## Background
A builder of handling lines for steel section works needs a palletizing arm with a gripper. Cold-formed channels leave the roll former in rows. Two people with a crane now stack them: slow, heavy work that traps fingers. The builder orders under a yearly contract.

## Goals
- Lift a row of seven channels at once, webs up, at 132 mm pitch. Each is 126 × 50 × 4 mm, 2.3 m long and 15.2 kg.
- Turn a row over in the air, for the cell's set-down forks.
- Bring the tool face 3.0 m from the waist axis, 1 m above the floor, with the row level.
- Turn the waist through a full circle, and half a turn in 3 s at full reach.
- Hold 360 kg at the tool face besides the gripper, for set-up and tests.
- Grip each channel with 10 times its weight in straight pull, and twice against sliding.
- Take up 8 mm of unevenness between channels and report each one present.
- If power fails, neither arm nor row may drop.

## Constraints
- Concrete floor, 1,050 mm square. At most 2,200 kg with the row, for the hall's crane.
- 400 V three-phase, 3 kW mean. The control cabinet is supplied separately.
- Tool face to ISO 9409-1-200-6-M12, to suit existing tools; safety to EN ISO 10218-1.
- Indoors, 5 to 40 °C, with scale dust and oil film; two shifts. Cables to the tool must change without opening the arm.
- 100 machines a year, at a works cost near €90,000 without cabinet.
- The maker machines, fabricates and assembles, and buys from foundries, forges, moulders, heat treaters, electronics firms and component dealers.

# The design

## What a row 2.5 m from the elbow asks

The row weighs 7 × 15.2 = 106 kg, with its middle 475 mm beyond the tool face. I allow 100 kg for the gripper and 380 kg for forearm and wrist. There are two load cases: gripper with row, and gripper with 360 kg at the tool face.

The tool face is 1,975 mm from the elbow. Links and gripper ask about 4,800 N m there. The row adds 106 × 9.81 × 2.45 = 2,550 N m, and the 360 kg adds 6,975 N m. The elbow must therefore hold about 7,350 N m daily and 11,800 N m in tests.

## Keeping that moment off the shoulder

| Choice | Taken | Rejected, and why |
|---|---|---|
| Elbow drive | Crank and rod from a motor at the shoulder | Motor at the elbow: the shoulder would also bear the elbow's moment, 10,000 + 11,800 − 3,400 from the balancer = 18,400 N m, over its reducer's 17,500 |
| Wrist motors | Behind the elbow, with three shafts inside each other | At the wrist: 44 kg × 9.81 × 1.7 m = 730 N m more; even with 160 saved on shafts, J3 needs 12,370 and its motor gives 12,050 |
| Balance | Spring in the back of the lower arm | Counterweight 0.4 m behind the shoulder: 3,400 / (9.81 × 0.4) = 866 kg, which breaks the mass limit |
| Grip | Electro-permanent magnets | Electromagnets and vacuum need stored energy to hold through a power failure |

The lower arm is 1,050 mm long; the forearm is 1,705 mm, set 200 mm above the elbow. With the lower arm 72° forward, the forearm 17° down and the row level, the tool face is 3,328 mm from the waist axis and 992 mm above the floor.

## Six axes, need against supply

| Axis | Need, N m | Motor, continuous | Reducer, mean / start-stop |
|---|---|---|---|
| J1 | 12,250 at start | 8,570 (more at peak) | 4,900 / 12,250 |
| J2 | 10,000 − 3,400 = 6,600 | 12,050 | 7,000 / 17,500 |
| J3 | 7,350; 11,800 in tests | 12,050 | 7,000 / 17,500 |
| J4, J5 | 1,790 | 2,000 | 1,960 / 4,900 |
| J6 | 270 | 1,240 | 1,225 / 3,060 |

For J4 and J5 the working is 360 × 9.81 × 0.27 + 100 × 9.81 × 0.745, plus about 100 for the tilting housing.

The price aim decides the drives: one 9 kW servo serves J1 to J3, one reducer and one cheek plate serve both J2 and J3, and one 2.7 kW servo serves the wrist. The bought cycloidal reducers bring their own main bearings. The motor brakes hold 90 × 225 = 20,250 N m at J3.

With the lower arm 58° back and the forearm level, the rod's lever shrinks to 460 × cos 58° = 244 mm, so it pulls 48 kN. Its weakest section, across the eye, has at least 34 × 56.5 mm of iron and sees about 25 MPa.

## A balancer that fits between the columns

Two nested springs give 158 N/mm. They pull 9.3 kN with the arm upright, through the shoulder axis, and 26.5 kN on a 130 mm lever at either end of J2: 3,400 N m.

## Stopping a waist that turns more than a circle

A 64 mm pin at 368 mm radius meeting a fixed stop leaves at most 350°. Here the pin pushes a slider along a bar, so J1 turns 370°. In an overrun a steel tube folds against an ear on the base. I estimate 184 kN over 72 mm, or 13.2 kJ, against 10.5 kJ in the arm with 280 kg at 100° a second and full reach. Slider and tubes are then renewed. Polyurethane buffers meet J2 and J3 but must still be sized: the 360 kg alone bring 360 × 1.975² × 1.75² / 2 = 2,150 J to the elbow's, a mere 40 × 20 mm.

## Fourteen magnets on springs

Two magnets hold each channel, in rows 900 mm apart. The 4 mm web limits each to an estimated 1.2 kN. Two give 2,400 N against 149 N of weight: 16 times, but only 1.6 times against sliding at the 0.1 of oiled steel. The magnets' faces must get hardened teeth that bite through the oil; their shape has to be found by trials of grip and lost pull, and the channels may be marked. A current pulse reverses the AlNiCo, whose 2.07 mWb then takes up the fixed magnets' 2.01, and the row should let go, which trials must show on so close a balance. Holding takes no current.

Each magnet hangs on two sprung stems with 10 mm of travel. A switch over each channel sees 22 mm and stands 12 mm from the web.

## Pieces at 100 machines a year

| Pieces | Material | Process and what it asks |
|---|---|---|
| Base, turret, cheek plates, arm links, wrist housings | ductile iron | sand cast, milled: draft, cored rooms, 3 mm stock |
| Gear case, wrist cap | aluminium A356 | sand cast, milled |
| Stop pins, stop bar and slider, rod pins, cross bar, balancer rod, stems | 42CrMo4 | bar, turned or ground |
| Gears | 16MnCr5 | hobbed, or milled gap by gap; hardened, lapped |
| J4 and J5 shafts; J6 shaft | S355; C45 | honed tube; ground bar |
| Gripper frame | S355 plate, S235 tube | laser-cut and sawn, welded in a jig |
| Magnet bodies and poles | S235 | bright flat bar, milled; teeth to be case-hardened |
| Panel, hood, guards, box | DC01 | laser-cut, folded where needed |

Sand casting suits this volume: patterns are cheap beside dies, and one casting brings bosses, bearing walls and cable room together.

## Cables through six moving joints

J1 twists the cables 185° over 0.61 m, or 303° a metre. Power runs as loose fine-stranded cores rated for 930, signals in thin robot cables rated for 340. The tool's cables run outside the forearm, clamped on either side of each wrist axis. They unplug at both ends.

## Assembly and service

Base, waist reducer and turret go first. The balancer is jacked open and pinned to its post; then lower arm and crank come in together, followed by their reducers and cheek plates. Elbow housing, rod, extension and a bench-built wrist follow. The J4 and J5 shafts and the wheels enter from the rear; the wheels shrink toward the motors, so each motor comes out alone with its pinion. Gripper, harnesses, hood and connector panel come last. Gear rooms have nipples and vents, or oil plugs.

## Check against the brief

| Target | Verdict |
|---|---|
| Row of seven, 132 mm pitch | spacing met: seven stations; the lift waits on the magnets' pull |
| Turn a row over | range met: J4 and J6 each turn 720°; on edge the row hangs on friction alone, so it needs the teeth |
| Reach 3.0 m | met: 3.33 m |
| Full circle | met: 370° |
| Half turn in 3 s | to be tested; at 100° a second π/1.75 + 1.75 × 6,900/12,250 = 2.8 s, with inertia estimated; 2 s of that put 12,250 N m on J1's reducer, whose mean may be 4,900, so daily turns must be gentler or the reducer bigger |
| Hold 360 kg | to be tested; on estimated masses J3's motor has 2% in hand, so forearm and gripper must be weighed first, and its reducer is over its mean rating |
| Grip 10 and 2 times | pull to be tested, 16 estimated; sliding missed on oiled steel, 1.6 estimated |
| 8 mm unevenness, presence | met: 10 mm, seven switches |
| Power failure | arm met: spring brakes hold 20,250 N m at J3 against 11,800, and 14 × 204 = 2,856 at J4 against 1,790; row missed on oiled steel until the magnets have teeth: at 100° a second and full reach the outer channel pulls 15.2 × 4.2 × 1.75² = 196 N outward, and J1's brake, geared 170 to 1, adds 15.2 × 4.2 × 90 × 170 / 6,900 = 142 N sideways; that is 242 N together, and 0.1 × (2,400 − 149) = 225 N holds it |
| Floor 1,050 mm | size met: 920 mm plate; the load on its seven M20 anchors must be worked out for the buyer's concrete |
| 2,200 kg | met by estimate: 1,970 kg; two of the four eye bolts carry 2,580 kg at 45° |
| 400 V; 3 kW mean | met; power to be tested |
| ISO 9409-1 face | holes met: six M12 on 200 mm, 125 mm pilot; the 224 mm rim must be checked against the standard |
| EN ISO 10218-1 | to be tested; at the speeds that J1 is held to, its stop meets 11.0 kJ at most with the motor cut, and takes an estimated 13.2; stops on J1 to J3, the last two unsized, brakes on all axes |
| Dust, oil, 5 to 40 °C, two shifts | to be tested; the reducers' ratings stand for 6,000 hours at full speed, 375 days of two eight-hour shifts, so their life must be worked out |
| Tool cables | missed: plugs at both ends, but the rear pair sits inside the motor hood; it must move out in front, sealed against scale dust; its holder, the cables' new runs and a seal round the loose power cores have to be worked out |
| €90,000 | not costed; shared motors, reducers and cheek plates, and lapped teeth serve it |

Still open:
- J3's reducer carries the 360 kg only for set-up and tests, to which its maker must agree. Daily it averages about 6,400 N m while holding, out and back, before acceleration; the mean of the whole cycle must still be checked against its 7,000.
- With a row turned over, two stem springs push 92 N against 91 N of magnet and half a channel, so a jolt can sink the row onto its stops; stiffer springs must go in.
- The tool's cables bend tightly near the ends of the wrist's ranges and are a wearing part; longer loops or shorter ranges must ease them.
- The elbow's lever sees an estimated 125 MPa in the holding case and 80 daily; its fatigue must be worked out, then tested.

For the waist stop's sake J1 is held to 100° a second, and the controller holds it to 90° with more than 280 kg at the flange. At 110° the arm with 280 kg would bring 12.7 kJ and leave the stop only 4% in hand; with 360 kg and the gripper it would bring 12.7 + 180 × 3.33² × 1.92² / 2,000 = 16.4 kJ. The lower speeds leave 12.7 × (100/110)² = 10.5 kJ and 16.4 × (90/110)² = 11.0 kJ; crush tests must confirm the stop's 13.2. The cabinet needs a safety-rated speed limit, as the motor can reach 4,000 × 6 / 170 = 141° a second, and must cut it at the stop, where it would add 12,250 × 0.072 / 0.368 = 2,400 J.

The model that follows still lacks the toothed magnets, the tool's plugs outside the hood, the eased tool cables, the stiffer stem springs and sized buffers for J2 and J3, and all of these hold up its release.

design.py (build123d, millimetres) builds the pieces and their assembly, and ends with product, the parts list, where each made piece names the folder of its shop programs. Its other words: bodies: what moves as one, the first standing still; joins: how the copies of a body hold; joints: a tree, each at 0 in the pose drawn; stops: copies that meet at the end of a range; loops: pins that close a linkage; couples: gears, screws, belts and cables; springs: their two ends; order: each copy with the way it comes from, and how far; show: about six seconds of the product at work; stands: false if it is held, hung or bolted down; mounted: what a wall, door or bench holds; yearly: how many are made in a year; spec: the ratings, loads, sizes and flows of such a product; drives: what moves each axis; tools: tool points with their payload; harnesses: wires and cables with their ends, holds and runs, cut to length; tolerances: datums, sizes and fits that matter, by piece. Part 1 of 6:

FILE: design.py
"""Heavy six-axis parallel-link arm, long version, with a gripper of fourteen electro-permanent magnets."""

import functools
import math
from typing import NamedTuple

from build123d import *


# Each link is built in its own frame: x forward, y to the robot's left, z up, the origin on its joint.

# ---------------------------------------------------------------- kinds of feature

WAYS = {"+X": (1, 0, 0), "-X": (-1, 0, 0), "+Y": (0, 1, 0), "-Y": (0, -1, 0), "+Z": (0, 0, 1), "-Z": (0, 0, -1)}
LEAD_IN = 0.5  # chamfer on bores, spigots and shaft ends
STOCK = 3  # machining allowance of the castings
PITCH = {3: 0.5, 4: 0.7, 5: 0.8, 6: 1, 8: 1.25, 10: 1.5, 12: 1.75, 16: 2, 20: 2.5, 24: 3}  # ISO 261 coarse
CLEAR = {3: 3.4, 4: 4.5, 5: 5.5, 6: 6.6, 8: 9, 10: 11, 12: 13.5, 16: 17.5, 20: 22}  # ISO 273
HEAD = {3: 5.5, 4: 7, 5: 8.5, 6: 10, 8: 13, 10: 16, 12: 18, 16: 24, 20: 30}  # ISO 4762
HEX_KEY = {3: 2.5, 4: 3, 5: 4, 6: 5, 8: 6, 10: 8, 12: 10, 16: 14, 20: 17}
COUNTERBORE = {6: 11, 8: 15, 10: 18, 12: 20, 16: 26, 20: 33}
KEYS = {20: (6, 6, 2.5), 24: (8, 7, 3), 25: (8, 7, 3), 35: (10, 8, 3), 40: (6, 4, 1.5), 59: (6, 6, 2.5)}  # shaft: width, height, height above the shaft; DIN 6885 keys, small or low ones on the tubes
KEY_ROOM = 0.3
PLUG_D, PLUG_PITCH, PLUG_L = 12, 1.5, 10  # DIN 906


def toward(way, x=0, y=0, z=0):
    """The plane through a point that looks along an axis."""
    return Plane((x, y, z), x_dir=(0, 1, 0) if "X" in way else (1, 0, 0), z_dir=WAYS[way])


def polar(r, angle):
    return r * math.cos(math.radians(angle)), r * math.sin(math.radians(angle))


def radial(r, angle, z):
    """The plane on a cylinder round z that looks outward."""
    return Plane((*polar(r, angle), z), x_dir=(0, 0, 1), z_dir=(*polar(1, angle), 0))


def round_y(r, angle, y, x=0):
    """The same on a cylinder along y; the angle runs from +x toward +z."""
    return Plane(toward("-Y", x).location * radial(r, angle, -y).location)


def round_x(x, r, angle, z=0):
    """The same on a cylinder along x; the angle runs from +y toward +z."""
    return Plane(Vector(x, *polar(r, angle)) + Vector(0, 0, z), x_dir=(1, 0, 0), z_dir=(0, *polar(1, angle)))


def swung(x, z, angle):
    """A point of a link that leans forward by an angle."""
    return polar(math.hypot(x, z), math.degrees(math.atan2(z, x)) - angle)


def ring(r, count, start=0, skip=()):
    return [polar(r, start + 360 * k / count) for k in range(count) if k not in skip]


def corners(x, y):
    return [(x, y), (-x, y), (-x, -y), (x, -y)]


def oblong(x0, x1, y0, y1, r):
    return [(x0, y0, r), (x1, y0, r), (x1, y1, r), (x0, y1, r)]


def stepped(z, *steps, bore=False):
    """Points (diameter, z) of a turned contour from steps (diameter, length), with a lead-in at each open end."""
    points = []
    for d, length in steps:
        points += [(d, z), (d, z + length)]
        z += length
    lead = 2 * LEAD_IN * (1 if bore else -1)
    (d0, z0), (d1, z1) = points[0], points[-1]
    first = [(d0 + lead, z0), (d0, z0 + LEAD_IN)] if d0 else [points[0]]
    last = [(d1, z1 - LEAD_IN), (d1 + lead, z1)] if d1 else [points[-1]]
    return first + points[1:-1] + last


def bored(z, *steps):
    return stepped(z, *steps, bore=True)


class Turned(NamedTuple):
    """Outer and inner contour of a round piece, both with z rising."""
    outside: list
    inside: list = ()


class Facing(NamedTuple):
    """A round face: the stock above the plane goes."""
    name: str
    at: Plane
    d: float
    inner: float = 0
    stock: float = STOCK + 1


class Backface(NamedTuple):
    """A face that looks away from the spindle, cut with a disc from outside or through the bore."""
    name: str
    at: Plane
    d: float
    inner: float
    through_bore: bool = False
    stock: float = 6


class Bore(NamedTuple):
    """A seat below the plane, opened from a cored hole."""
    name: str
    at: Plane
    d: float
    depth: float
    cored: float = 0
    lead_in: bool = True


class Spigot(NamedTuple):
    """A round register that stands on the plane, with the face round it."""
    name: str
    at: Plane
    d: float
    height: float
    face_d: float


class Pocket(NamedTuple):
    """A pocket or flat whose floor is the plane."""
    name: str
    at: Plane
    length: float
    width: float
    depth: float
    r: float = 10.5


class Holes(NamedTuple):
    """Holes below the plane; screw heads bear on it. above: metal that may stand over the plane."""
    name: str
    at: Plane
    points: list
    d: float
    depth: float
    kind: str = "drill"  # drill, ream, ream blind, tap or tap through
    above: float = 0
    counterbore: float = 0
    fine: float = 0

    @property
    def pitch(self):
        return self.fine or PITCH[self.d]


def clearance(name, at, points, size, depth, sunk=0):
    return Holes(name, at, points, CLEAR[size], depth, "drill", sunk, COUNTERBORE[size] if sunk else 0)


def tapped(name, at, points, size, depth, above=0):
    return Holes(name, at, points, size, depth, "tap", above)


def grease_port(at, depth, above=3):
    return Holes("grease port", at, [(0, 0)], 6, depth, "tap through", above, 15 if above else 0)


def plug_port(name, at, depth, kind, above=0):
    return Holes(name, at, [(0, 0)], PLUG_D, depth, kind, above, fine=PLUG_PITCH)


def mastering_hole(at):
    """There is one on each side of every joint. A two-pin gauge enters both with the axis at 0 (J5 at -90), and the encoder is set there."""
    return Holes("mastering hole", at, [(0, 0)], 6, 10, "ream blind", 1)


class Keys(NamedTuple):
    """Two keys on opposite sides of a shaft. Square-ended ones bear on their whole length, and lie in longer seats."""
    shaft: int
    length: int
    square: bool = False

    @property
    def seat(self):
        return self.length + self.square * KEYS[self.shaft][0]

    @property
    def name(self):
        return "Key {}x{}x{}".format(*KEYS[self.shaft][:2], self.length)


class Circlip(NamedTuple):
    """A DIN 471 ring as it sits in its groove."""
    shaft: float
    t: float
    groove: tuple  # diameter, width
    back: float  # width opposite the gap
    lug: tuple  # along the ring, across it
    hole: float
    gap: float


class Gear(NamedTuple):
    module: float
    teeth: int
    start: float
    width: float

    @property
    def tip(self):
        return self.module * (self.teeth + 2)


class Bevel(NamedTuple):
    """A straight bevel gear at right angles to its mate; the cone's apex is the origin."""
    module: float
    teeth: int
    mate: int
    width: float

    @property
    def cone(self):
        return math.atan2(self.teeth, self.mate)

    @property
    def heel(self):
        return self.module * math.hypot(self.teeth, self.mate) / 2

    @property
    def toe(self):
        return 1 - self.width / self.heel

    def point(self, height, share=1):
        """Diameter and z of a point so many modules above the pitch cone; share is 1 at the heel."""
        h = height * self.module
        return 2 * share * (self.heel * math.sin(self.cone) + h * math.cos(self.cone)), share * (self.heel * math.cos(self.cone) - h * math.sin(self.cone))

    def rim(self):
        return [self.point(1, self.toe), self.point(1), self.point(-1.6)]


class Folded(NamedTuple):
    """Sheet with parallel bends: the corners (x, z) of its middle line, from y = 0 to width."""
    line: list
    width: float
    t: float
    radius: float


# ---------------------------------------------------------------- axes

SHOULDER_OUT, SHOULDER_UP = 370, 950
LOWER_ARM = 1050
FOREARM_UP, FOREARM = 200, 1705
WRIST_TO_FLANGE = 270
LEVER, ROD_Y = 460, 130  # short side of the parallelogram, and its plane
J2, J3, J4, J5, J6 = -3, -6, 31, 59, -38
RANGES = {"J1": (-185, 185), "J2": (-75, 76), "J3": (-134, 90), "J4": (-360, 360), "J5": (-125, 125), "J6": (-360, 360)}
ELBOW_RANGE, OVERRUN = (-58, 55), 1  # of J2 + J3; degrees past the end of a range at which its buffer is met

SLIP, PRESS, SEAT = 0.04, 0.03, 0.02  # taken off the shaft; added to it; added under a bearing ring (m5)
WIDE_SLIP, WIDE_PRESS, SMALL_SEAT = 0.2, 0.08, 0.012  # the same for large milled bores, and for small bearings (k5)
RING_PLAY = 0.015  # of a bearing ring that slides (H7 in a bore, g6 on a shaft); the other ring is pressed
PILOT_FIT = 0.02  # taken off the pilots of reducers and cheek plates, whose bores are gauged to H7: the second bearings of J2 and J5 run in line with them
SEAL_GAP = 0.4  # between the parts of a bought unit, on the diameter
PRESSURE_ANGLE, BACKLASH, BEVEL_BACKLASH = 20, 0.06, 0.1  # of each gear; after hardening the teeth are lapped with their mate. The gear case holds 2 litres of CLP 150 oil, the other gear rooms NLGI 00 grease
MODULE = 2.5

# ---------------------------------------------------------------- bought units


class Motor(NamedTuple):
    square: float
    flange: float
    length: float
    pilot: float
    bolt_circle: float
    bolt: int
    shaft: float
    shaft_length: float
    rotor: float
    cap: float
    cap_length: float
    socket_at: float
    socket_up: float
    plug: int  # thread of the power socket

    @property
    def holes(self):
        return ring(self.bolt_circle / 2, 4, 45)


MAIN_MOTOR = Motor(174, 20, 350, 114.3, 200, 12, 35, 70, 96, 150, 55, 160, 27, 40)
WRIST_MOTOR = Motor(130, 14, 235, 110, 145, 8, 24, 55, 70, 110, 45, 70, 17, 23)
MOTOR_PILOT_H, MOTOR_BRAKE_L, MOTOR_SOCKET_X = 4, 45, 19
MOTOR_EYES, MOTOR_EYE_H = (70, 300), 10  # lifting eye bosses

# Bearings and seals: bore, outside, width
ELBOW_BEARING = (70, 125, 26.25)  # 30214
ROD_BEARING, ROD_CUP, ROD_CONE = (50, 90, 21.75), 17, 20  # 30210
LEG_BEARING = (120, 180, 28)  # 6024
J4_BEARING = (70, 110, 20)  # 6014
J5_BEARING = (50, 72, 12)  # 61910
J6_BEARING = (35, 55, 10)  # 61907
MID_BEARING = (40, 50, 6)  # 61708
TILT_BEARING = (60, 85, 13)  # 61912
CROSS_BEARING = (20, 42, 12)  # 6004
NEEDLE = (20, 26, 16)  # HK2016
TUBE_SEAL, INPUT_SEAL, ELBOW_SEAL = (100, 120, 12), (60, 80, 8), (90, 120, 12)  # DIN 3760
J4_SEAL, J5_SEAL, J6_SEAL, HUB_CAP = (70, 90, 10), (50, 68, 8), (35, 50, 7), (28, 4)  # on the wheels' hubs: they keep the gear case's oil out of the forearm
BARREL_SEAL, NECK_SEAL, NOSE_SEAL = (60, 85, 8), (50, 65, 8), (20, 28, 4)  # they close the barrel's gear room
LIP_GRIP = 0.2
NOSE_BEARING = (20, 32, 7)  # 61804
PINION_SHIM, WHEEL_SHIM = (50, 62, 1), (25, 35, 1)  # DIN 988, chosen in steps of 0.1 to set the bevel pair's backlash and contact
GEAR_CLIP, WHEEL_CLIP = Circlip(20, 1.2, (19, 1.3), 2.6, (4, 4), 2, 3.6), Circlip(25, 1.2, (23.9, 1.3), 3, (4, 4.4), 2, 4.2)
CLEVIS_CLIP, CLIP_LAND = Circlip(35, 1.5, (33, 1.6), 3.9, (5, 5.6), 2.5, 5), 3
LOCK_NUT, ADAPTER_WASHER = (8, 13, 4), (13, 24, 2.5)  # ISO 4035 and ISO 7089
EYE_BOLT, EYE_BOLT_COLLAR, EYE_BOLT_RING = (24, 36), (50, 18), (50, 90)  # DIN 580: thread and collar with their lengths; the ring inside and outside
ROD_SHIELD, ROD_SHIELD_T = (50, 87, 5), 0.3  # sheet steel grease ring for a 30210
MAIN_O_RING, WRIST_O_RING, O_RING_CORD, O_RING_GROOVE = 125, 118, 2.65, (4, 2)  # ISO 3601, inside diameters; squeezed 25%
EARTH_WASHERS = {6: (6.4, 11, 0.7), 8: (8.4, 15, 0.8)}  # DIN 6798 A, drawn flat and without their teeth
SPINE_GROMMET = (49, 62, 2)  # bore, flange, its thickness
GUIDE_RING, GUIDE_STUD = (70, 8), 64  # bore and thickness; from its middle to the stud's end
EYE_BUSH, POST_BUSH, ROD_BUSH, ROD_WIPER = (50, 60, 50), (35, 45, 30), (45, 55, 30), (45, 55, 7)  # the bushes are plugged with graphite and bear 50 MPa dry; the post's sees 25
STEM_BUSH, STEM_BUSH_FLANGE = (10, 14, 14), (18, 2)
WAVE_WASHER, WAVE_HIGH, WAVE_FREE = (48, 54.6, 0.6), 2.4, 4.8  # bore, outside, sheet; fitted and free height


def motor_groove(at, inside):
    """The O-ring groove under a motor's flange."""
    width, depth = O_RING_GROOVE
    return Facing("O-ring groove", at.offset(-depth), inside - 2 + 2 * width, inside - 2, depth)


# ---------------------------------------------------------------- end stops

STOP_SEAT, STOP_TIP, STOP_SLEEVE, STOP_BOSS_R = (50, 48), (56, 80), (55, 80, 70), 48  # a pressed pin, and the polyurethane sleeve that is stretched over it
STOP_PIN = Turned(stepped(-STOP_SEAT[1], (STOP_SEAT[0] + 2 * PRESS, STOP_SEAT[1]), STOP_TIP))
# J1 turns more than a circle, so its pin pushes a slider along a bar until one of the slider's two tubes meets an ear, at 186 degrees either way.
# In an overrun that tube folds up, and stops the loaded arm from full speed at full reach. Slider and tubes are then renewed.
WAIST_STOP_R, STOP_BAR_Z, STOP_BAR_D, CRUSH_TUBE = 368, 254, 50, (60, 68, 100)
WAIST_PIN_SEAT, WAIST_PIN_TIP, WAIST_PIN_BOSS_R, WAIST_PIN_BOSS_H = (60, 80), (64, 75), 55, 96
SLIDER_D, SLIDER_T, SLIDER_HUB = 120, 20, (CRUSH_TUBE[0] - 0.4, 25)
SLIDER_TRAVEL = round(WAIST_PIN_TIP[0] / 2 + SLIDER_T / 2 - polar(WAIST_STOP_R, RANGES["J1"][1] + OVERRUN)[1], 1)
STOP_EAR_T, STOP_EAR_W, STOP_EAR_TOP = 54, 80, 289
STOP_EAR = [SLIDER_TRAVEL + SLIDER_T / 2 + CRUSH_TUBE[2] + t for t in (0, STOP_EAR_T)]
SLIDER_L = SLIDER_T + 2 * SLIDER_HUB[1]
STOP_BAR, STOP_BAR_PLAY = Turned(stepped(-STOP_EAR[1], (STOP_BAR_D, 2 * STOP_EAR[1]))), 1  # it only guides; set screws press it to the floors of its holes
STOP_SLIDER = Turned(stepped(-SLIDER_L / 2, SLIDER_HUB, (SLIDER_D, SLIDER_T), SLIDER_HUB), bored(-SLIDER_L / 2, (STOP_BAR_D + WIDE_SLIP, SLIDER_L)))
WAIST_STOP_PIN = Turned(stepped(-WAIST_PIN_SEAT[1], (WAIST_PIN_SEAT[0] + 2 * PRESS, WAIST_PIN_SEAT[1]), WAIST_PIN_TIP))
CHEEK_STOPS = [(SHOULDER_OUT + x, side, SHOULDER_UP + z) for side, (x, z) in (
    (-1, swung(163, 255, RANGES["J2"][1] + OVERRUN)),  # meets the arm's front
    (-1, swung(-140, 255, RANGES["J2"][0] - OVERRUN)),  # its back
    (1, swung(-450, -105.5, -RANGES["J3"][1] - OVERRUN)))]  # the crank's lower edge
CRANK_STOP = swung(-137.5, 215, ELBOW_RANGE[0] - OVERRUN)  # meets the back of the arm's left leg as the forearm drops
ELBOW_BUFFER, ELBOW_STOP = (40, 20, 10, 20), Pos(-224, 150, -10) * Rot(0, -26, 0)  # diameter, height, stud, its length; meets the arm's back as the forearm rises
BUFFER_RECESS = [(0, 0), (22, 0, 1.5), (24, 30), (0, 30)]  # cast in the lug, with room for the buffer to bulge

# ---------------------------------------------------------------- base and waist

BASE_SIDE, FOOT_T, BASE_H, BASE_R = 800, 32, 215, 296
BASE_FLOOR = (120, 138)
FOOT = [c for a in range(0, 360, 90) for c in ((*polar(470, a + 37), 25), (*polar(470, a + 53), 25), (*polar(840, a + 90), -500))]
ANCHORS = [polar(450, a + b) for a in range(45, 360, 90) for b in (-7, 7)]
FLOOR_PLATE, FLOOR_T, FLOOR_ANCHORS = 920, 25, corners(425, 425) + ring(425, 4, skip=(2,))  # for M20 resin anchors
FLOOR_THREADS = Holes("base screws", toward("+Z", z=FLOOR_T), ANCHORS, 20, FLOOR_T, "tap through")
TUNNEL_W, TUNNEL_H, TUNNEL_WALL = 340, 190, 22
PANEL = toward("-X", -BASE_SIDE / 2, 0, TUNNEL_H / 2)
PANEL_W, PANEL_H, PANEL_T = 334, 184, 5
PANEL_SCREWS = corners(157, 70) + [(0, 83), (0, -83)]
WAIST_D, WAIST_PILOT, WAIST_CARRIER, WAIST_FLANGE, WAIST_H = 570, 500, 470, 45, 140
WAIST_CASE_RING = ring(268, 24, 7.5)
WAIST_MOTOR_ANGLE = 210
WAIST_CARRIER_RING = ring(208, 24, skip=(0, *range(12, 17)))
CENTRE_PILOT, CENTRE_RING, CENTRE_LIFT = 125, ring(75, 6), 4
CENTRE_TEETH, WAIST_PINION_TEETH = Gear(MODULE, 115, 0, 25), Gear(MODULE, 25, 0, 28)
WAIST_MOTOR_AT = polar(MODULE * (CENTRE_TEETH.teeth + WAIST_PINION_TEETH.teeth) / 2, WAIST_MOTOR_ANGLE)
DECK = BASE_H + WAIST_H
DECK_TOP, DECK_R = 405, 290
WAIST_MOTOR_SEAT = toward("+Z", *WAIST_MOTOR_AT, DECK + CENTRE_LIFT + MAIN_MOTOR.shaft_length)
TUBE_FOOT, TUBE_LENGTH, TUBE_BORE = 124, 295, 88
WAIST_MASTER_ANGLE = 125
LIFTING_R, LIFTING_Z = 370, 130  # four eye bolts carry the folded arm on slings, 1,290 kg each at 45 degrees

BASE_CUTS = [
    Pocket("sole", toward("-Z"), BASE_SIDE + 30, BASE_SIDE + 20, STOCK + 1),
    Facing("reducer seat", toward("+Z", z=BASE_H), 2 * BASE_R + 10, WAIST_PILOT - 16),
    Bore("reducer pilot", toward("+Z", z=BASE_H), WAIST_PILOT, 16, WAIST_PILOT - 10),
    Facing("tube boss", toward("+Z", z=152), 150, TUBE_BORE - 4),
    Bore("tube seat", toward("+Z", z=152), TUBE_SEAL[0], 152 - TUBE_FOOT, TUBE_BORE),
    BASE_SCREWS := clearance("anchor holes", toward("+Z", z=FOOT_T - 2), ANCHORS, 20, FOOT_T - 2, sunk=3),
    tapped("reducer screws", toward("+Z", z=BASE_H), WAIST_CASE_RING, 16, 30),
    tapped("panel screws", PANEL, PANEL_SCREWS, 6, 12),
    BASE_CLAMP := tapped("cable clamp", toward("-Z", -190, 0, BASE_FLOOR[0] - 8), [(0, 0)], 8, 14),
    Holes("stop bar", toward("+Y", -WAIST_STOP_R, STOP_EAR[1], STOP_BAR_Z + STOP_BAR_PLAY / 2), [(0, 0)], STOP_BAR_D + STOP_BAR_PLAY, 2 * STOP_EAR[1] + 1, above=1),  # both ears in line
    STOP_BAR_SCREWS := Holes("set screws", toward("+Z", -WAIST_STOP_R, 0, STOP_BAR_Z + STOP_BAR_D / 2 + 10), [(0, side * sum(STOP_EAR) / 2) for side in (1, -1)], 6, 11, "tap through", 1),
    LIFTING_EYES := tapped("eye bolts", toward("+Z", z=LIFTING_Z), ring(LIFTING_R, 4, 45), EYE_BOLT[0], EYE_BOLT[1] + 6),
    *[Facing("eye bolt seat", toward("+Z", x, y, LIFTING_Z), EYE_BOLT_COLLAR[0] + 14) for x, y in LIFTING_EYES.points],
    SUMP_PLUG := plug_port("grease outlet", radial(BASE_R + 3, 90, BASE_FLOOR[1] + 5), PLUG_L + 3, "tap", 2),  # new grease from the turret's nipple drives the old through the reducer and out here
    Holes("grease way", SUMP_PLUG.at, [(0, 0)], 10, 66),
    mastering_hole(radial(BASE_R + 0.5, WAIST_MASTER_ANGLE, BASE_H - 15)),
]
CABLE_TUBE = Turned(stepped(0, (TUBE_SEAL[0] + WIDE_PRESS, TUBE_LENGTH)), [*bored(0, (TUBE_BORE, TUBE_LENGTH))[:2], (TUBE_BORE, TUBE_LENGTH - 10), (TUBE_BORE + 7, TUBE_LENGTH)])  # flared for the cables
CENTRE_GEAR = Turned(stepped(0, (CENTRE_TEETH.tip, CENTRE_TEETH.width)), bored(0, (CENTRE_PILOT, 14), (190, CENTRE_TEETH.width - 14)))
CENTRE_GEAR_SCREWS = clearance("screw holes", toward("+Z", z=14), CENTRE_RING, 8, 14)
WAIST_PINION = Turned(stepped(0, (WAIST_PINION_TEETH.tip, WAIST_PINION_TEETH.width), (55, 22)), bored(0, (MAIN_MOTOR.shaft, 50)))
WAIST_PINION_SCREW = Holes("set screw", toward("-X", -55 / 2, 0, 40), [(0, 0)], 6, 11, "tap through")

PANEL_SOCKETS, PANEL_SOCKET = [(-112, 0), (-42, 0)], (43, 140)  # size 24 B bulkhead housings
PANEL_SOCKET_SCREWS, PANEL_CUTOUT, PANEL_SOCKET_COLLAR = corners(16, 65), (35, 112), 120
BATTERY_AT, BATTERY_BOARD, BATTERY_STANDOFFS = (70, 0), (100, 100), corners(44, 44)
BATTERY_COVER, BATTERY_COVER_WALL, BATTERY_COVER_SCREWS = (124, 132, 45), 2.5, corners(55, 59)
BATTERY_PLUG, BATTERY_WINDOW = (0, -42), (42, 14)
CELL_HOLDERS = [(-27, 33), (-27, -3)]
HOLDER_HOLES = [(x + 27.2, y - drop) for x, y in CELL_HOLDERS for drop in (0, 15)]
BOARD_T, STANDOFF_H = 1.6, 8
PANEL_THREADS = [
    Holes("socket screws", toward("+Z", z=PANEL_T), [(x + a, y + b) for x, y in PANEL_SOCKETS for a, b in PANEL_SOCKET_SCREWS], 4, PANEL_T, "tap through"),
    Holes("cover screws", toward("+Z", *BATTERY_AT, PANEL_T), BATTERY_COVER_SCREWS, 4, PANEL_T, "tap through"),
    Holes("standoffs", toward("+Z", *BATTERY_AT, PANEL_T), BATTERY_STANDOFFS, 3, PANEL_T, "tap through"),
    EARTH_SCREW := Holes("earth screw", toward("+Z", z=PANEL_T), [(-6, -55)], 6, PANEL_T, "tap through"),
]

# ---------------------------------------------------------------- turret and shoulder

HUB_Y, CHEEK_IN, CHEEK_OUT = 225, 236, 312
SHOULDER_D, SHOULDER_PILOT, SHOULDER_CARRIER, SHOULDER_FLANGE, SHOULDER_DEEP = 395, 330, 300, 50, 32
SHOULDER_RING = ring(180, 18, 10)
CHEEK_BORE, CHEEK_RING, CARRIER_RING = 398, ring(217, 12, 15), ring(135, 24, 7.5)
PLATE_D, PLATE_T, PLATE_BOSS, PLATE_RECESS, PLATE_SPIGOT = 480, 25, 38, 15, 8
CHEEK = [(SHOULDER_OUT, SHOULDER_UP, 278), (-330, 830, -400), (-55, 412, 55), (440, 422, 65), (850, 520, -330)]
CHEEK_POCKET = [(30, 470, 35), (430, 470, 35), (455, 650, 25), (SHOULDER_OUT, SHOULDER_UP, -250), (150, 770, 22)]
LEFT_CHEEK_POCKET = [CHEEK_POCKET[0], (385, *CHEEK_POCKET[1][1:]), *CHEEK_POCKET[2:]]  # shorter at its foot, which leaves a wall all round the crank's stop pin
DECK_OUTLINE = [(0, 0, DECK_R), (420, -200, 85), (420, 200, 85)]
BALANCER_FOOT = (-12, 130)  # from the shoulder axis, in line with the head when the arm is upright
POST_T = 32
POST_HEAD = (SHOULDER_OUT + BALANCER_FOOT[0], SHOULDER_UP + BALANCER_FOOT[1])
POST = [(*POST_HEAD, 44), (185, 395, 15), (485, 395, 15)]
POST_WINDOW = [(345, 700, 24), (292, 480, 30), (396, 480, 30)]
POST_RIB, POST_RIB_X = [(0, 435, 40), (-CHEEK_IN, 402, 15), (CHEEK_IN, 402, 15)], (460, 490)  # leads the balancer's pull into the cheeks
STOP_BOSS_Y, WAIST_STOP_SEAT = 300, toward("-Z", WAIST_STOP_R, 0, DECK + 13)
LOOM_Z, LOOM_BRACKET, LOOM_BRACKET_T = 780, oblong(-45, 340, -20, 20, 8), 12  # holds the cables over the waist
LOOM_CLAMP, LOOM_BORE, LOOM_CLAMP_SCREWS = (85, 30, 60), 28, [(-30, 0), (30, 0)]  # DIN 3015-2, group 5, with a rubber insert
LOOM_SEAT, LOOM_SCREWS = toward("+Y", 0, POST_T / 2, LOOM_Z), [(275, 0), (322, 0)]
LOOM_THREADS = Holes("clamp screws", toward("+Z", z=LOOM_BRACKET_T), LOOM_CLAMP_SCREWS, 10, LOOM_BRACKET_T, "tap through")
DECK_POCKET = oblong(262, 478, -215, 215, 30)
GEAR_ROOM_H, GREASE_WAY = 34, 113
CHEEK_FACES = [toward("+Y", SHOULDER_OUT, CHEEK_OUT, SHOULDER_UP), toward("-Y", SHOULDER_OUT, -CHEEK_OUT, SHOULDER_UP)]

TURRET_CUTS = [
    Bore("carrier seat", toward("-Z", z=DECK - 8), WAIST_CARRIER, 8, CENTRE_TEETH.tip, False),
    Facing("seal boss", toward("+Z", z=DECK_TOP + 3), 138, 104, 5),
    Bore("seal seat", toward("+Z", z=DECK_TOP + 3), TUBE_SEAL[1], TUBE_SEAL[2], 108),
    Facing("motor face", WAIST_MOTOR_SEAT, 260, 100),
    Bore("motor pilot", WAIST_MOTOR_SEAT, MAIN_MOTOR.pilot, MOTOR_PILOT_H + 1, 104),
    motor_groove(WAIST_MOTOR_SEAT, MAIN_O_RING),
    tapped("motor screws", WAIST_MOTOR_SEAT, MAIN_MOTOR.holes, MAIN_MOTOR.bolt, 24),
    DECK_SCREWS := clearance("carrier screws", toward("+Z", z=DECK + 42), WAIST_CARRIER_RING, 16, 42, sunk=10),
    *[cut for at in CHEEK_FACES for cut in (
        Facing("cheek face", at, PLATE_D + 20, CHEEK_BORE - 14),
        Bore("cheek bore", at, CHEEK_BORE, 50, CHEEK_BORE - 8),
        tapped("plate screws", at, CHEEK_RING, 16, 29))],
    Holes("balancer bush", toward("+Y", POST_HEAD[0], POST_T / 2, POST_HEAD[1]), [(0, 0)], POST_BUSH[1], POST_T, "ream"),
    *(STOP_BORES := [Bore("stop pin", toward("+Y" if side > 0 else "-Y", x, side * (CHEEK_OUT + STOCK), z), STOP_SEAT[0], CHEEK_OUT + STOCK - CHEEK_IN + 1, STOP_SEAT[0] - 0.5, False) for x, side, z in CHEEK_STOPS]),
    WAIST_STOP_BORE := Bore("stop pin", WAIST_STOP_SEAT, WAIST_PIN_SEAT[0], WAIST_PIN_BOSS_H + 1, WAIST_PIN_SEAT[0] - 0.5),
    mastering_hole(radial(DECK_R, WAIST_MASTER_ANGLE, DECK + 22)),
    *[mastering_hole(toward("+X", SHOULDER_OUT + CHEEK[0][2] - 1, side * (CHEEK_IN + 17), SHOULDER_UP)) for side in (1, -1)],
    tapped("loom bracket", LOOM_SEAT, LOOM_SCREWS, 10, 18),
    POST_CLAMP := tapped("cable clamp", toward("-Y", 320, -POST_T / 2, 830), [(0, 0)], 8, 14),
    LEAD_CLAMP := tapped("cable clamp", toward("-Y", 255, -POST_T / 2, 610), [(0, 0)], 8, 14),
    *(WAIST_GREASE := [grease_port(toward("+Z", x, y, DECK_TOP - 4), DECK_TOP - 4 - DECK - GEAR_ROOM_H) for x, y in ((0, 110), (40, -110))]),
    *(CHEEK_CLAMPS := [tapped("cable clamp", toward("+X", 536, side * 252, 610), [(0, 0)], 8, 14) for side in (1, -1)]),
]
CHEEK_PLATE_CUTS = [
    Facing("spigot end", toward("-Z", z=-PLATE_SPIGOT), CHEEK_BORE + 12, 350),
    Spigot("spigot", toward("-Z"), CHEEK_BORE - PILOT_FIT, PLATE_SPIGOT, PLATE_D + 10),
    Bore("carrier seat", toward("-Z", z=-1), SHOULDER_CARRIER, PLATE_RECESS + 1, 96, False),  # it centres the motor in the reducer
    Facing("motor face", toward("+Z", z=PLATE_BOSS), 330, 66),
    Bore("motor pilot", toward("+Z", z=PLATE_BOSS), MAIN_MOTOR.pilot, MOTOR_PILOT_H + 1, 70),
    motor_groove(toward("+Z", z=PLATE_BOSS), MAIN_O_RING),
    Bore("seal seat", toward("+Z", z=PLATE_BOSS - MOTOR_PILOT_H - 1), INPUT_SEAL[1], INPUT_SEAL[2] + 4, 70),
    PLATE_SCREWS := clearance("cheek screws", toward("+Z", z=PLATE_T - 5), CHEEK_RING, 16, PLATE_T - 5, sunk=7),
    PLATE_CARRIER_SCREWS := clearance("carrier screws", toward("+Z", z=PLATE_BOSS), CARRIER_RING, 12, PLATE_BOSS - PLATE_RECESS),
    Holes("motor screws", toward("+Z", z=PLATE_BOSS), MAIN_MOTOR.holes, MAIN_MOTOR.bolt, PLATE_BOSS - PLATE_RECESS, "tap through"),
    Holes("jacking holes", toward("+Z", z=PLATE_T), ring(222, 6, skip=(0, 3)), 10, PLATE_T, "tap through"),
    *(SHOULDER_GREASE := [grease_port(toward("+Z", x, y, PLATE_BOSS), PLATE_BOSS - PLATE_RECESS, 0) for x, y in ring(GREASE_WAY, 2)]),
]
GUARD_TOP = MAIN_MOTOR.square / 2 + MOTOR_EYE_H + 1
GUARD = Folded([(-102, -30), (-102, 52), (-56, GUARD_TOP), (56, GUARD_TOP), (102, 52), (102, -30)], 385, 2, 8)
GUARD_START = 36  # from the motor's flange
GUARD_SCREWS = clearance("screw holes", toward("+Z", z=GUARD_TOP + GUARD.t / 2), [(0, z - GUARD_START) for z in MOTOR_EYES], 8, GUARD.t)

# ---------------------------------------------------------------- lower arm, crank and rod

HUB_R, HUB_BACK = 205, 165
ARM_HALF, ARM_WALL, ARM_CROWN, CHANNEL_HALF = 200, 13, 18, 100
ARM_LEGS = [(0, -80, 80, -205, 136), (240, -88, 112, -203, 150), (420, -110, 148, -ARM_HALF, ARM_HALF)]  # z, rear, front, right, left
ARM_SHAFT = [(420, -110, 148), (630, -108, 136), (820, -94, 104), (950, -76, 74), (1050, -62, 56)]  # z, rear, front
EAR_R, EAR_IN, EAR_OUT, CROTCH = 90, 150, 212, 860
ARM_FRONT_PADS, ARM_FRONT_PAD_X = [[(side * y, 500, 11) for y in (100, 130)] for side in (1, -1)], 161
LEG_IN, LEG_OUT, LEG_R = 95, 140, 118
BALANCER_HEAD = (-80, 905)
BAR_D, BAR_LENGTH, BAR_SCREWS, BAR_FLAT = 50, 330, 148, 20
CAP_D, CAP_T, CAP_RING = 166, 10, ring(73, 4, 45)
EAR_CORE, EAR_LIP = 106, (114, 2)  # the shoulder that the seal is pressed against
EAR_FACES = [toward("+Y", 0, EAR_OUT, LOWER_ARM), toward("-Y", 0, -EAR_OUT, LOWER_ARM)]


def reducer_seat(at):
    return [Facing("reducer face", at, 2 * HUB_R + 10, SHOULDER_PILOT - 16), Bore("reducer pilot", at, SHOULDER_PILOT, 13, SHOULDER_PILOT - 10), tapped("reducer screws", at, SHOULDER_RING, 16, 34)]


BAR_SEAT = toward("-X", BALANCER_HEAD[0] + BAR_FLAT, 0, BALANCER_HEAD[1])
LOWER_ARM_CUTS = [
    *reducer_seat(toward("-Y", y=-HUB_Y)),
    Facing("leg face", toward("+Y", y=LEG_OUT), 2 * LEG_R + 12, 160, 6),
    Bore("leg bearing", toward("+Y", y=LEG_OUT), LEG_BEARING[1] + RING_PLAY, LEG_BEARING[2] + 2, 166),  # the outer ring floats: the two reducers locate arm and crank
    *[cut for at in EAR_FACES for cut in (
        Facing("ear face", at, 2 * EAR_R + 10, EAR_CORE - 5),
        Bore("elbow bearing", at, ELBOW_BEARING[1] - SEAT, EAR_OUT - EAR_IN - EAR_LIP[1] - ELBOW_SEAL[2], EAR_CORE),
        Bore("seal seat", at.offset(EAR_IN + EAR_LIP[1] + ELBOW_SEAL[2] - EAR_OUT), ELBOW_SEAL[1], ELBOW_SEAL[2], EAR_CORE, False),
        Bore("seal shoulder", at.offset(EAR_IN + EAR_LIP[1] - EAR_OUT), EAR_LIP[0], EAR_LIP[1] + STOCK + 1, EAR_CORE, False),
        Backface("inside of the ear", at.offset(EAR_IN - EAR_OUT), 172, EAR_LIP[0], True),
        tapped("cap screws", at, CAP_RING, 8, 19))],
    Pocket("cross bar seat", BAR_SEAT, BAR_LENGTH + 22, BAR_D, 50),
    tapped("cross bar screws", BAR_SEAT, [(BAR_SCREWS, 0), (-BAR_SCREWS, 0)], 12, 24),
    ARM_FOOT_CLAMP := Holes("cable clamp", toward("+Y", 101, -CHANNEL_HALF, 335), [(0, 0)], 8, ARM_WALL, "tap through"),  # leads the cables past the balancer, in the channel's corner
    ARM_HEAD_CLAMP := tapped("cable clamp", toward("-X", 82, -66, 790), [(0, 0)], 8, 14),
    mastering_hole(toward("+X", HUB_R + 0.5, 20 - HUB_Y)),
    *(ELBOW_GREASE := [grease_port(toward("-X", 3 - EAR_R, side * 168, LOWER_ARM), EAR_R - 2 - ELBOW_BEARING[1] / 2, 4) for side in (1, -1)]),
    ARM_PADS := tapped("equipment holes", toward("-Y", 20, -ARM_HALF - 6, 690), corners(45, 40), 8, 11),
]
CROSS_BAR = Turned(stepped(-BAR_LENGTH / 2, (BAR_D - SLIP, BAR_LENGTH)))
CROSS_BAR_CUTS = [
    *[Pocket("flat", toward("+X", BAR_FLAT, 0, side * 135), 70, 100, BAR_D / 2 - BAR_FLAT + 1) for side in (1, -1)],
    BAR_HOLES := clearance("screw holes", toward("-X"), [(0, BAR_SCREWS), (0, -BAR_SCREWS)], 12, BAR_FLAT, sunk=BAR_D / 2),
]
BAR_SPACER = Turned(stepped(0, (60, 57)), bored(0, (BAR_D - SLIP - 2 * SEAT, 57)))

PIN_D, PIN_HEAD_D, PIN_RING = ROD_BEARING[0], 60, ring(16, 4, 45)
PIN_DRAW = 0.5  # the pin ends this short of its cap, whose screws draw the cones tight against the outer lug
LUG_R, ROD_STACK, FORK_IN, FORK_OUT, CRANK_OUT = 60, 66, 71, 195, 217
FORK_SLOT = [(-85, -85, 0), (68, -85, 0), (68, -14, 10), (200, 62, 0), (200, 85, 0), (-85, 85, 0)]  # about the pin
FORK_LUG = [(0, 0, LUG_R), (92, -14, 36)]
CRANK_BLADE = [(-60, 0, 140), (-330, 330, -275), (-LEVER, 0, LUG_R)]


def fork_cuts(outer):
    """The two lugs that carry a rod pin."""
    front, back = toward("+Y", -LEVER, outer), toward("-Y", -LEVER, FORK_IN)
    return [
        Facing("outer lug", front, 2 * LUG_R - 4, 0, 5),
        Facing("inner lug", back, 80, 0, 5),
        Bore("head bore", back, PIN_HEAD_D, 32),
        Bore("pin bore", back, PIN_D, outer - FORK_IN + 1, PIN_D - 0.6, False),
        Backface("inside of the outer lug", front.offset(ROD_Y + ROD_STACK / 2 - outer), 80, PIN_D, True),
    ]


def rod_pin(outer):
    """Head and nose slide in the lugs, and the cones sit on k5; a long lead-in gathers them with their shields and spacer."""
    shoulder, seat, end, d = ROD_Y - ROD_STACK / 2 - FORK_IN, ROD_STACK - 1, outer - FORK_IN - PIN_DRAW, PIN_D - RING_PLAY
    return Turned([*stepped(-4, (PIN_HEAD_D - SLIP, shoulder + 4), (PIN_D + SMALL_SEAT, seat), (d, end - shoulder - seat))[:-2], (d, end - 3), (d - 2 * LEAD_IN, end - 3 + LEAD_IN), (d - 3, end)])


def rod_pin_screws(outer):
    return tapped("cap screws", toward("+Z", z=outer - FORK_IN - PIN_DRAW), PIN_RING, 8, 19)


CRANK_CUTS = [
    *reducer_seat(toward("+Y", y=HUB_Y)),
    Facing("stub end", toward("-Y", y=LEG_OUT - LEG_BEARING[2]), 136),
    Spigot("bearing stub", toward("-Y", y=LEG_OUT), LEG_BEARING[0] + SEAT, LEG_BEARING[2], 164),
    *fork_cuts(CRANK_OUT),
    CRANK_STOP_SEAT := Bore("stop pin", toward("-Y", CRANK_STOP[0], HUB_BACK, CRANK_STOP[1]), STOP_SEAT[0], CRANK_OUT - HUB_BACK),
    mastering_hole(toward("+X", HUB_R + 0.5, HUB_Y - 20)),
]
UPPER_PIN, LOWER_PIN = rod_pin(FORK_OUT), rod_pin(CRANK_OUT)
UPPER_CAP, LOWER_CAP = Turned(stepped(0, (80, CAP_T))), Turned(stepped(0, (110, 14)))
UPPER_CAP_SCREWS = clearance("screw holes", toward("+Z", z=5), PIN_RING, 8, 5, sunk=CAP_T - 5)
LOWER_CAP_SCREWS = clearance("screw holes", toward("+Z", z=5), PIN_RING, 8, 5, sunk=9)
ROD_DEEP, ROD_WIDE, ROD_EYE_R = 78, 54, 62
ROD_EYE_W = ROD_STACK - 2 * (ROD_BEARING[2] - ROD_CUP)
CONE_SPACER_L = ROD_STACK - 2 * (ROD_SHIELD_T + ROD_CONE)  # faced to suit its pair of bearings, for 0.02 of preload
CONE_SPACER = Turned(stepped(0, (58, CONE_SPACER_L)), bored(0, (PIN_D + WIDE_SLIP, CONE_SPACER_L)))
ROD_CUTS = [
    *[cut for way, side in (("+Y", 1), ("-Y", -1)) for z in (0, LOWER_ARM) for at in [toward(way, 0, side * ROD_EYE_W / 2, z)] for cut in (
        Facing("eye face", at, 2 * ROD_EYE_R + 6, 74),
        Bore("bearing seat", at, ROD_BEARING[1] - SEAT, ROD_CUP + ROD_SHIELD_T, 78))],
    *(ROD_GREASE := [grease_port(toward("-X", -ROD_EYE_R, 0, z), 24, 0) for z in (0, LOWER_ARM)]),
    tapped("equipment holes", toward("-X", -ROD_DEEP / 2, 0, 720), [(0, 32), (0, -32)], 10, 16, above=1),
]

# ---------------------------------------------------------------- balancer: z runs from its eye away from the post

CAN_D, CAN_WALL, CAN_TOP, CAN_LENGTH = 180, 8, -55, 480  # EN 10305-1 cylinder tube, bore H9
CAN_BORE = CAN_D - 2 * CAN_WALL
EYE_R, EYE_DROP, LID_T, GUIDE_T, PISTON_T = 56, 50, 20, 25, 20
CLEVIS_LENGTH, CLEVIS_SIDE, CLEVIS_THREAD, CLEVIS_GRIP = 144, 70, 36, 56  # ISO 8140, M36 x 2
BALANCER_ROD_L, PISTON_THREAD = 528, 30  # between its shoulders
# The springs give 108 + 50 N/mm: 9.3 kN through the shoulder axis with the arm upright, and 26.5 kN on a lever of 130 mm, 3,400 N m, at either end of J2
OUTER_SPRING, INNER_SPRING, SPRING_FREE = (157, 22, 9), (105, 15, 14), 475  # outside, wire, active coils; the outer is wound right-handed, the inner left-handed
SPIGOT_H = 6
SPRING_SPIGOTS = [(outside - 2 * wire - 1, SPIGOT_H) for outside, wire, _ in (OUTER_SPRING, INNER_SPRING)]  # on guide and piston; the inner spring stands on the outer's spigot
GUIDE_L, PISTON_L = GUIDE_T + 2 * SPIGOT_H, PISTON_T + 2 * SPIGOT_H
GUIDE_STRIP, STRIP_GROOVE = (CAN_BORE - 3, CAN_BORE - 0.15, 9.7), (CAN_BORE - 3, PISTON_L - 15, PISTON_L - 5)  # the groove's diameter, start and end
CAN_LID = Turned(stepped(0, (CAN_BORE - 0.4, LID_T)))
# Off the arm the piston rests on the lid, 4.2 short of the upright arm's length. To fit or free the balancer, two M12 x 40 take the place of the lid's plugs and jack the piston until the pins are slack
JACKING_HOLES = Holes("jacking holes", toward("+Z", z=LID_T), ring(62, 2, 45), 12, LID_T, "tap through")
CAN_GUIDE = Turned(stepped(0, (CAN_BORE - 0.4, GUIDE_T), *SPRING_SPIGOTS), bored(0, (ROD_BUSH[1], GUIDE_L)))
PISTON = Turned(stepped(0, *SPRING_SPIGOTS[::-1], (CAN_BORE - 1, 5), (STRIP_GROOVE[0], PISTON_T - 10), (CAN_BORE - 1, 5)), bored(0, (PISTON_THREAD, PISTON_L)))
BALANCER_ROD = Turned(stepped(-CLEVIS_GRIP, (CLEVIS_THREAD, CLEVIS_GRIP - 4), (CLEVIS_THREAD - 3, 4), (ROD_BUSH[0] - SLIP, BALANCER_ROD_L), (PISTON_THREAD - 3, 4), (PISTON_THREAD, PISTON_L - 4)))
CAN_SCREWS = [radial(CAN_D / 2, a, GUIDE_T / 2) for a in range(0, 360, 60)]
CAN_HOLES = [clearance("guide screws", at, [(0, 0)], 10, CAN_WALL + 1) for at in CAN_SCREWS]
GUIDE_THREADS = [tapped("guide screws", at.offset(-CAN_WALL), [(0, 0)], 10, 20) for at in CAN_SCREWS]
EYE_BORE = Bore("bush seat", toward("+Z", z=EYE_BUSH[2] / 2), EYE_BUSH[1], EYE_BUSH[2] + 1)
EYE_OUTLINE = [(-EYE_R, -EYE_DROP, 0), (EYE_R, -EYE_DROP, 0), (EYE_R, EYE_R, EYE_R - 2), (-EYE_R, EYE_R, EYE_R - 2)]

# ---------------------------------------------------------------- forearm

HOUSING_REAR, MID_FLANGE, ROLL_FLANGE = -85, 840, 1355
TUBE_R, TUBE_WALL, FLANGE_T = 92, 10, 27
MID_R, MID_RING, MID_PILOT = 160, ring(134, 12), 190
ROLL_R, ROLL_RING, ROLL_PILOT = 148, ring(131, 16, 11.25), 220
CASE_R, CASE_RING, CASE_PILOT = 129, [polar(115, a) for a in (45, 135, 240, 270, 300)], 194
HOUSING_HALF, HOUSING_LEG_R = 147, 85
BELLY = [(0, 34, 88), (37.5, 29, 88), (75, 16, 87), (112.5, 4, 86), (HOUSING_HALF + STOCK, 0, HOUSING_LEG_R)]  # y, height of the centre, radius: a shallow saddle from leg to leg
BELLY_ROOM = [(0, 32, 70), (40, 120, 82)], 76  # its core: outline and half width
HAUNCH = [(20, -70, 76, 143, 30), (70, -70, 112, 143, 50), (140, -62, 180, 122, 75), (220, -58, 270, 88, 80)]  # z, rear, front, half width, corner
LEVER_ROWS = [(-LEVER, 167, 197, -58, 58), (-380, 150, 197, -36, 70), (-290, 126, 190, -8, 86), (-190, 90, 167, 15, 106), (-100, 66, 143, 6, 119), (-20, 46, 122, -12, 121)]  # x, y, y, z, z
LEVER_WEB, LEVER_WEB_Y = [(-4, 8, 76), (0, 138, 32), (-124, 217.5, -100), (-172, 81, 25), (-184, 30, 12), (-170, -62, -76)], (94, 145)  # blends the lever into leg, haunch and flange: 125 MPa there under the design load, 80 with the row of channels
LEVER_WEB_SLOPE = [(150, 128), (150, 178), (102, 178)]  # y, z
LEVER_RELIEF = [(0, 0), (CASE_R + 6, 0, 8), (CASE_R + 17, 14, 35), (CASE_R + 20, 103), (CASE_R + 20, 220), (0, 220)]  # room for the gear case and for the spindle that faces its seat
STOP_LUG = [(-242, -23, 8), (-103, 52, 14), (-112, 84, 14), (-278, 10, 10)]  # the wedge under the lever: tip, root, top and heel
STOP_LUG_SIDES = Plane((-235, 200, -30), z_dir=(0.26, 1, 0.3)), Plane((-235, 116, -30), z_dir=(-0.2, -1, 0))  # it grows out of the lever's sides
BAR_RELIEF = swung(BALANCER_HEAD[0], BALANCER_HEAD[1] - LOWER_ARM, ELBOW_RANGE[1] + OVERRUN)  # where the balancer's cross bar lies when the buffer is met
LEVER_PAD = tapped("equipment holes", toward("+Y", -318, FORK_OUT + 5, 46), [(-20, 0), (20, 0)], 8, 18)
SIDE_BOSS, SIDE_BOSS_Y = [(5, 178, 15), (50, 178, 15)], 121
SLEEVE_BOSSES = [(280, 108, 175), (110, 110, 142), (255, 108, 20)]  # for the dress sleeve's clamp and two of its guides: x, radius, and angle from the left side upward
FOREARM_PADS, EXTENSION_PADS, PAD_L, PAD_W = ((20, 112), (205, 113), (385, 108), (585, 102)), ((965, 102), (1150, 102)), 46, 70  # x, height over the axis
STUB_SPIGOT, STUB_COLLAR = 50, 21
CASE_DEPTH, CASE_WALL, CASE_SPIGOT = 107, 26, 5
HUB_CORE, HUB_FRONT = 84, -45  # the hole in the housing's rear wall, and that wall's inside
# Teeth of pinion and wheel for J4, J5 and J6, 11 to 12 m/s at full speed. The wheels get smaller toward the motors, so that each pinion passes those behind its own
WRIST_PAIRS, WRIST_MODULE, WHEEL_W, WHEEL_PITCH = [(28, 84), (30, 51), (27, 46)], 2, 20, 23
WRIST_MOTORS = [polar(WRIST_MODULE * sum(pair) / 2, a) for pair, a in zip(WRIST_PAIRS, (90, -15, 196))]


def on_forearm(way, x):
    return toward(way, x, 0, FOREARM_UP)


def pad_cuts(pads, axis):
    return [cut for x, h in pads for at in [toward("+Z", x, 0, axis + h)] for cut in (tapped("equipment holes", at, [(0, 20), (0, -20)], 8, 13), Pocket("equipment pad", at, PAD_L + 14, PAD_W + 14, STOCK + 1))]


HOUSING_LEGS = [toward("+Y", y=HOUSING_HALF), toward("-Y", y=-HOUSING_HALF)]

ELBOW_HOUSING_CUTS = [
    *[cut for at in HOUSING_LEGS for cut in (Facing("leg face", at, 2 * HOUSING_LEG_R + 6), Bore("stub seat", at, ELBOW_BEARING[0], STUB_SPIGOT + 2), Holes("vent", at.offset(-STUB_SPIGOT - 2), [(0, 0)], 6, 24))],
    *fork_cuts(FORK_OUT),
    Facing("gear case face", on_forearm("-X", HOUSING_REAR), 2 * CASE_R + 4, HUB_CORE - 8, 7),
    Bore("gear case pilot", on_forearm("-X", HOUSING_REAR), CASE_PILOT, CASE_SPIGOT, HUB_CORE - 2),
    Bore("wheel bearing", on_forearm("-X", HOUSING_REAR + CASE_SPIGOT), J4_BEARING[1] + RING_PLAY, J4_BEARING[2], HUB_CORE - 2),
    SEAL_SEAT := Bore("seal seat", on_forearm("-X", HOUSING_REAR + CASE_SPIGOT + J4_BEARING[2]), J4_SEAL[1], J4_SEAL[2] + 1, HUB_CORE - 2),
    tapped("gear case screws", on_forearm("-X", HOUSING_REAR), [(y, -z) for y, z in CASE_RING], 12, 22),
    Facing("mid flange", on_forearm("+X", MID_FLANGE), 2 * MID_R + 6, 158, 7),
    Bore("extension pilot", on_forearm("+X", MID_FLANGE), MID_PILOT, 7, 162),
    Holes("extension screws", on_forearm("+X", MID_FLANGE), MID_RING, 16, FLANGE_T + 4, "tap through"),
    *pad_cuts(FOREARM_PADS, FOREARM_UP),
    LEVER_PAD,
    BUFFER_SEAT := tapped("buffer", Plane(ELBOW_STOP * Rot(180, 0, 0)), [(0, 0)], ELBOW_BUFFER[2], ELBOW_BUFFER[3] + 3, above=1),
    *(SLEEVE_SEATS := [Holes("sleeve holder", round_x(*boss, FOREARM_UP), [(0, 0)], 8, 18, "tap through") for boss in SLEEVE_BOSSES]),
    MID_GUIDE := tapped("sleeve guide", round_x(MID_FLANGE - FLANGE_T / 2, MID_R, -22, FOREARM_UP), [(0, 0)], 8, 13),
]
EXTENSION_CUTS = [
    Facing("spigot end", toward("-X", MID_FLANGE - 6), MID_PILOT + 22, 158, 7),
    Spigot("spigot", toward("-X", MID_FLANGE), MID_PILOT - WIDE_SLIP, 6, 2 * MID_R + 6),
    Backface("screw seats", toward("-X", MID_FLANGE + FLANGE_T), 2 * MID_R + 6, 240),
    MID_SCREWS := clearance("flange screws", toward("-X", MID_FLANGE), MID_RING, 16, FLANGE_T),
    Facing("reducer face", toward("+X", ROLL_FLANGE), 2 * ROLL_R + 6, 158, 7),
    Bore("reducer pilot", toward("+X", ROLL_FLANGE), ROLL_PILOT, 15, 162),
    Backface("screw seats", toward("+X", ROLL_FLANGE - FLANGE_T), 2 * ROLL_R + 6, 242),
    ROLL_SCREWS := clearance("reducer screws", toward("+X", ROLL_FLANGE), ROLL_RING, 10, FLANGE_T),
    *pad_cuts(EXTENSION_PADS, 0),
    FOREARM_PLUG := plug_port("inspection plug", toward("-Y", 1105, -TUBE_R), TUBE_WALL + 1, "tap through"),
    mastering_hole(toward("-Y", ROLL_FLANGE - FLANGE_T / 2, -ROLL_R)),
]
ELBOW_STUB = Turned(stepped(-STUB_SPIGOT, (ELBOW_BEARING[0] + 2 * PRESS, STUB_SPIGOT), (ELBOW_SEAL[0], STUB_COLLAR), (ELBOW_BEARING[0] + SEAT, 24)))
STUB_PULLER = tapped("puller thread", toward("+Z", z=ELBOW_STUB.outside[-1][1]), [(0, 0)], 16, 30)
CAP_SPIGOT = EAR_OUT - HOUSING_HALF - STUB_COLLAR - ELBOW_BEARING[2]  # faced at fitting until the bearings have their preload
ELBOW_CAP = Turned(stepped(-CAP_T, (CAP_D, CAP_T), (ELBOW_BEARING[1] - WIDE_SLIP, CAP_SPIGOT)), bored(-CAP_T, (0, CAP_T + CAP_SPIGOT - 4), (112, 4)))
ELBOW_CAP_SCREWS = clearance("screw holes", toward("-Z", z=-4), CAP_RING, 8, 4, sunk=CAP_T - 4)

HOOD_HALF, HOOD_REAR, HOOD_LENGTH, HOOD_T = 230, -482, 325, 2
HOOD_LINE = [(HOOD_HALF + HOOD_T / 2, -88), (HOOD_HALF + HOOD_T / 2, 98), (178, 172), (100, 212)]  # y and z from the forearm's axis
HOOD = Folded([(-y, z) for y, z in HOOD_LINE] + HOOD_LINE[::-1], HOOD_LENGTH, HOOD_T, 24)
HOOD_BACK_T, HOOD_SEAT, HOOD_SCREW_X, HOOD_SCREW_Z = 3, 39, -170, 52
HOOD_CLAMP = clearance("cable clamp", toward("+Z", z=HOOD_BACK_T), [(-150, -72)], 8, HOOD_BACK_T)
WELD_NUT = (8, 14, 6.5)  # DIN 929: thread, across flats, height
HOOD_NUT = tapped("cable clamp", toward("+Z", z=HOOD_BACK_T + WELD_NUT[2]), [(100, 62)], *WELD_NUT[::2])  # inside, for the leads that cross to the left
HOOD_SPARES = [(-25, -72), (110, -72), (150, -72)]  # for the user's cable clamps
HOOD_HOLES = [clearance("screw holes", toward(way, side * (HOOD_HALF + HOOD_T), HOOD_SCREW_X - HOOD_REAR), [(0, HOOD_SCREW_Z), (0, -HOOD_SCREW_Z)], 6, HOOD_T) for way, side in (("+X", 1), ("-X", -1))]
CASE_OUTLINE = [(211, -52, 22), (211, 52, 22), (122, 122, -40), (52, 186, 18), (-52, 186, 18), (-122, 122, -40), (-211, 52, 22), (-211, -52, 22), (-119, -86, -13), (0, 0, CASE_R + 2), (119, -86, -13)]
CASE_MOTOR_SEATS = [toward("-Z", y, z, -CASE_DEPTH) for y, z in WRIST_MOTORS]
CASE_LOBES, CASE_MOUTH, PINION_HOLE = oblong(-130, 130, -71, -40, 15), 182, 72
CASE_ROOMS = [oblong(-208, 208, -61, 56, 24), oblong(-56, 56, 0, 195, 20)]
OIL_DRAIN, OIL_FILLER = (-26, -97), (0, 188)
GEAR_CASE_CUTS = [  # the case's x is the forearm's y, and its z points forward
    Facing("spigot end", toward("+Z", z=CASE_SPIGOT - 1), CASE_PILOT + 16, 170),
    Spigot("spigot", toward("+Z"), CASE_PILOT - WIDE_SLIP, CASE_SPIGOT - 1, 2 * CASE_R + 12),
    Bore("wheel bearing", toward("+Z", z=CASE_WALL - CASE_DEPTH + 1), J6_BEARING[1] + RING_PLAY, J6_BEARING[2] - 1 + WAVE_HIGH, 0, False),  # the wave washer takes up the stack of three wheels and four bearings
    Pocket("motor face", toward("-Z", 0, 36, -CASE_DEPTH), 480, 350, STOCK + 1),
    *[cut for at in CASE_MOTOR_SEATS for cut in (Bore("motor pilot", at, WRIST_MOTOR.pilot, MOTOR_PILOT_H + 1, PINION_HOLE - 2), tapped("motor screws", at, WRIST_MOTOR.holes, WRIST_MOTOR.bolt, 19))],
    CASE_SCREWS := clearance("case screws", toward("-Z", z=-CASE_DEPTH + 6), [(y, -z) for y, z in CASE_RING], 12, CASE_DEPTH - 6, sunk=6),
    *(OIL_PORTS := [plug_port(name, toward("-Z", *at, -CASE_DEPTH), CASE_WALL, "tap through") for name, at in (("oil drain", OIL_DRAIN), ("oil filler", OIL_FILLER))]),
    *[motor_groove(at, WRIST_O_RING) for at in CASE_MOTOR_SEATS],
    DRESS_CLAMP := tapped("cable clamp", toward("+Y", -178, 79, -45), [(0, 0)], 8, 14),
    *[Pocket("hood seat", toward("-Z", side * (HOOD_HALF + 11), 0, HOOD_SEAT - CASE_DEPTH), 22, 180, HOOD_SEAT) for side in (1, -1)],
    *(HOOD_SCREWS := [tapped("hood screws", toward(way, side * HOOD_HALF, 0, HOOD_SCREW_X - HOUSING_REAR), [(HOOD_SCREW_Z, 0), (-HOOD_SCREW_Z, 0)], 6, 13) for way, side in (("+X", 1), ("-X", -1))]),
]

# Wheels, pinions and shafts of the wrist drive: z points to the rear on wheels and pinions, forward on shafts
WHEEL_TEETH = [Gear(WRIST_MODULE, teeth, 0, WHEEL_W) for _, teeth in WRIST_PAIRS]
WHEEL_X = [-95 - k * WHEEL_PITCH for k in range(3)]  # front faces
WHEEL_GAP = WHEEL_PITCH - WHEEL_W
J4_TUBE, J5_TUBE, J6_ROD = (59, MID_BEARING[1]), (MID_BEARING[0], NOSE_BEARING[1]), 20  # seat and bore; the tubes are cylinder tube 60 x 5 and 41 x 4.5, sold honed to H8
J4_WHEEL = Turned(stepped(-50, (J4_SEAL[0] - SLIP, 15), (J4_BEARING[0] + SMALL_SEAT, J4_BEARING[2]), (80, 15), (WHEEL_TEETH[0].tip, WHEEL_W)),
                  bored(-50, (J4_TUBE[0], 47), (65.5, 2), (J5_SEAL[1], J5_SEAL[2] + 1), (J5_BEARING[1] + RING_PLAY, J5_BEARING[2])))
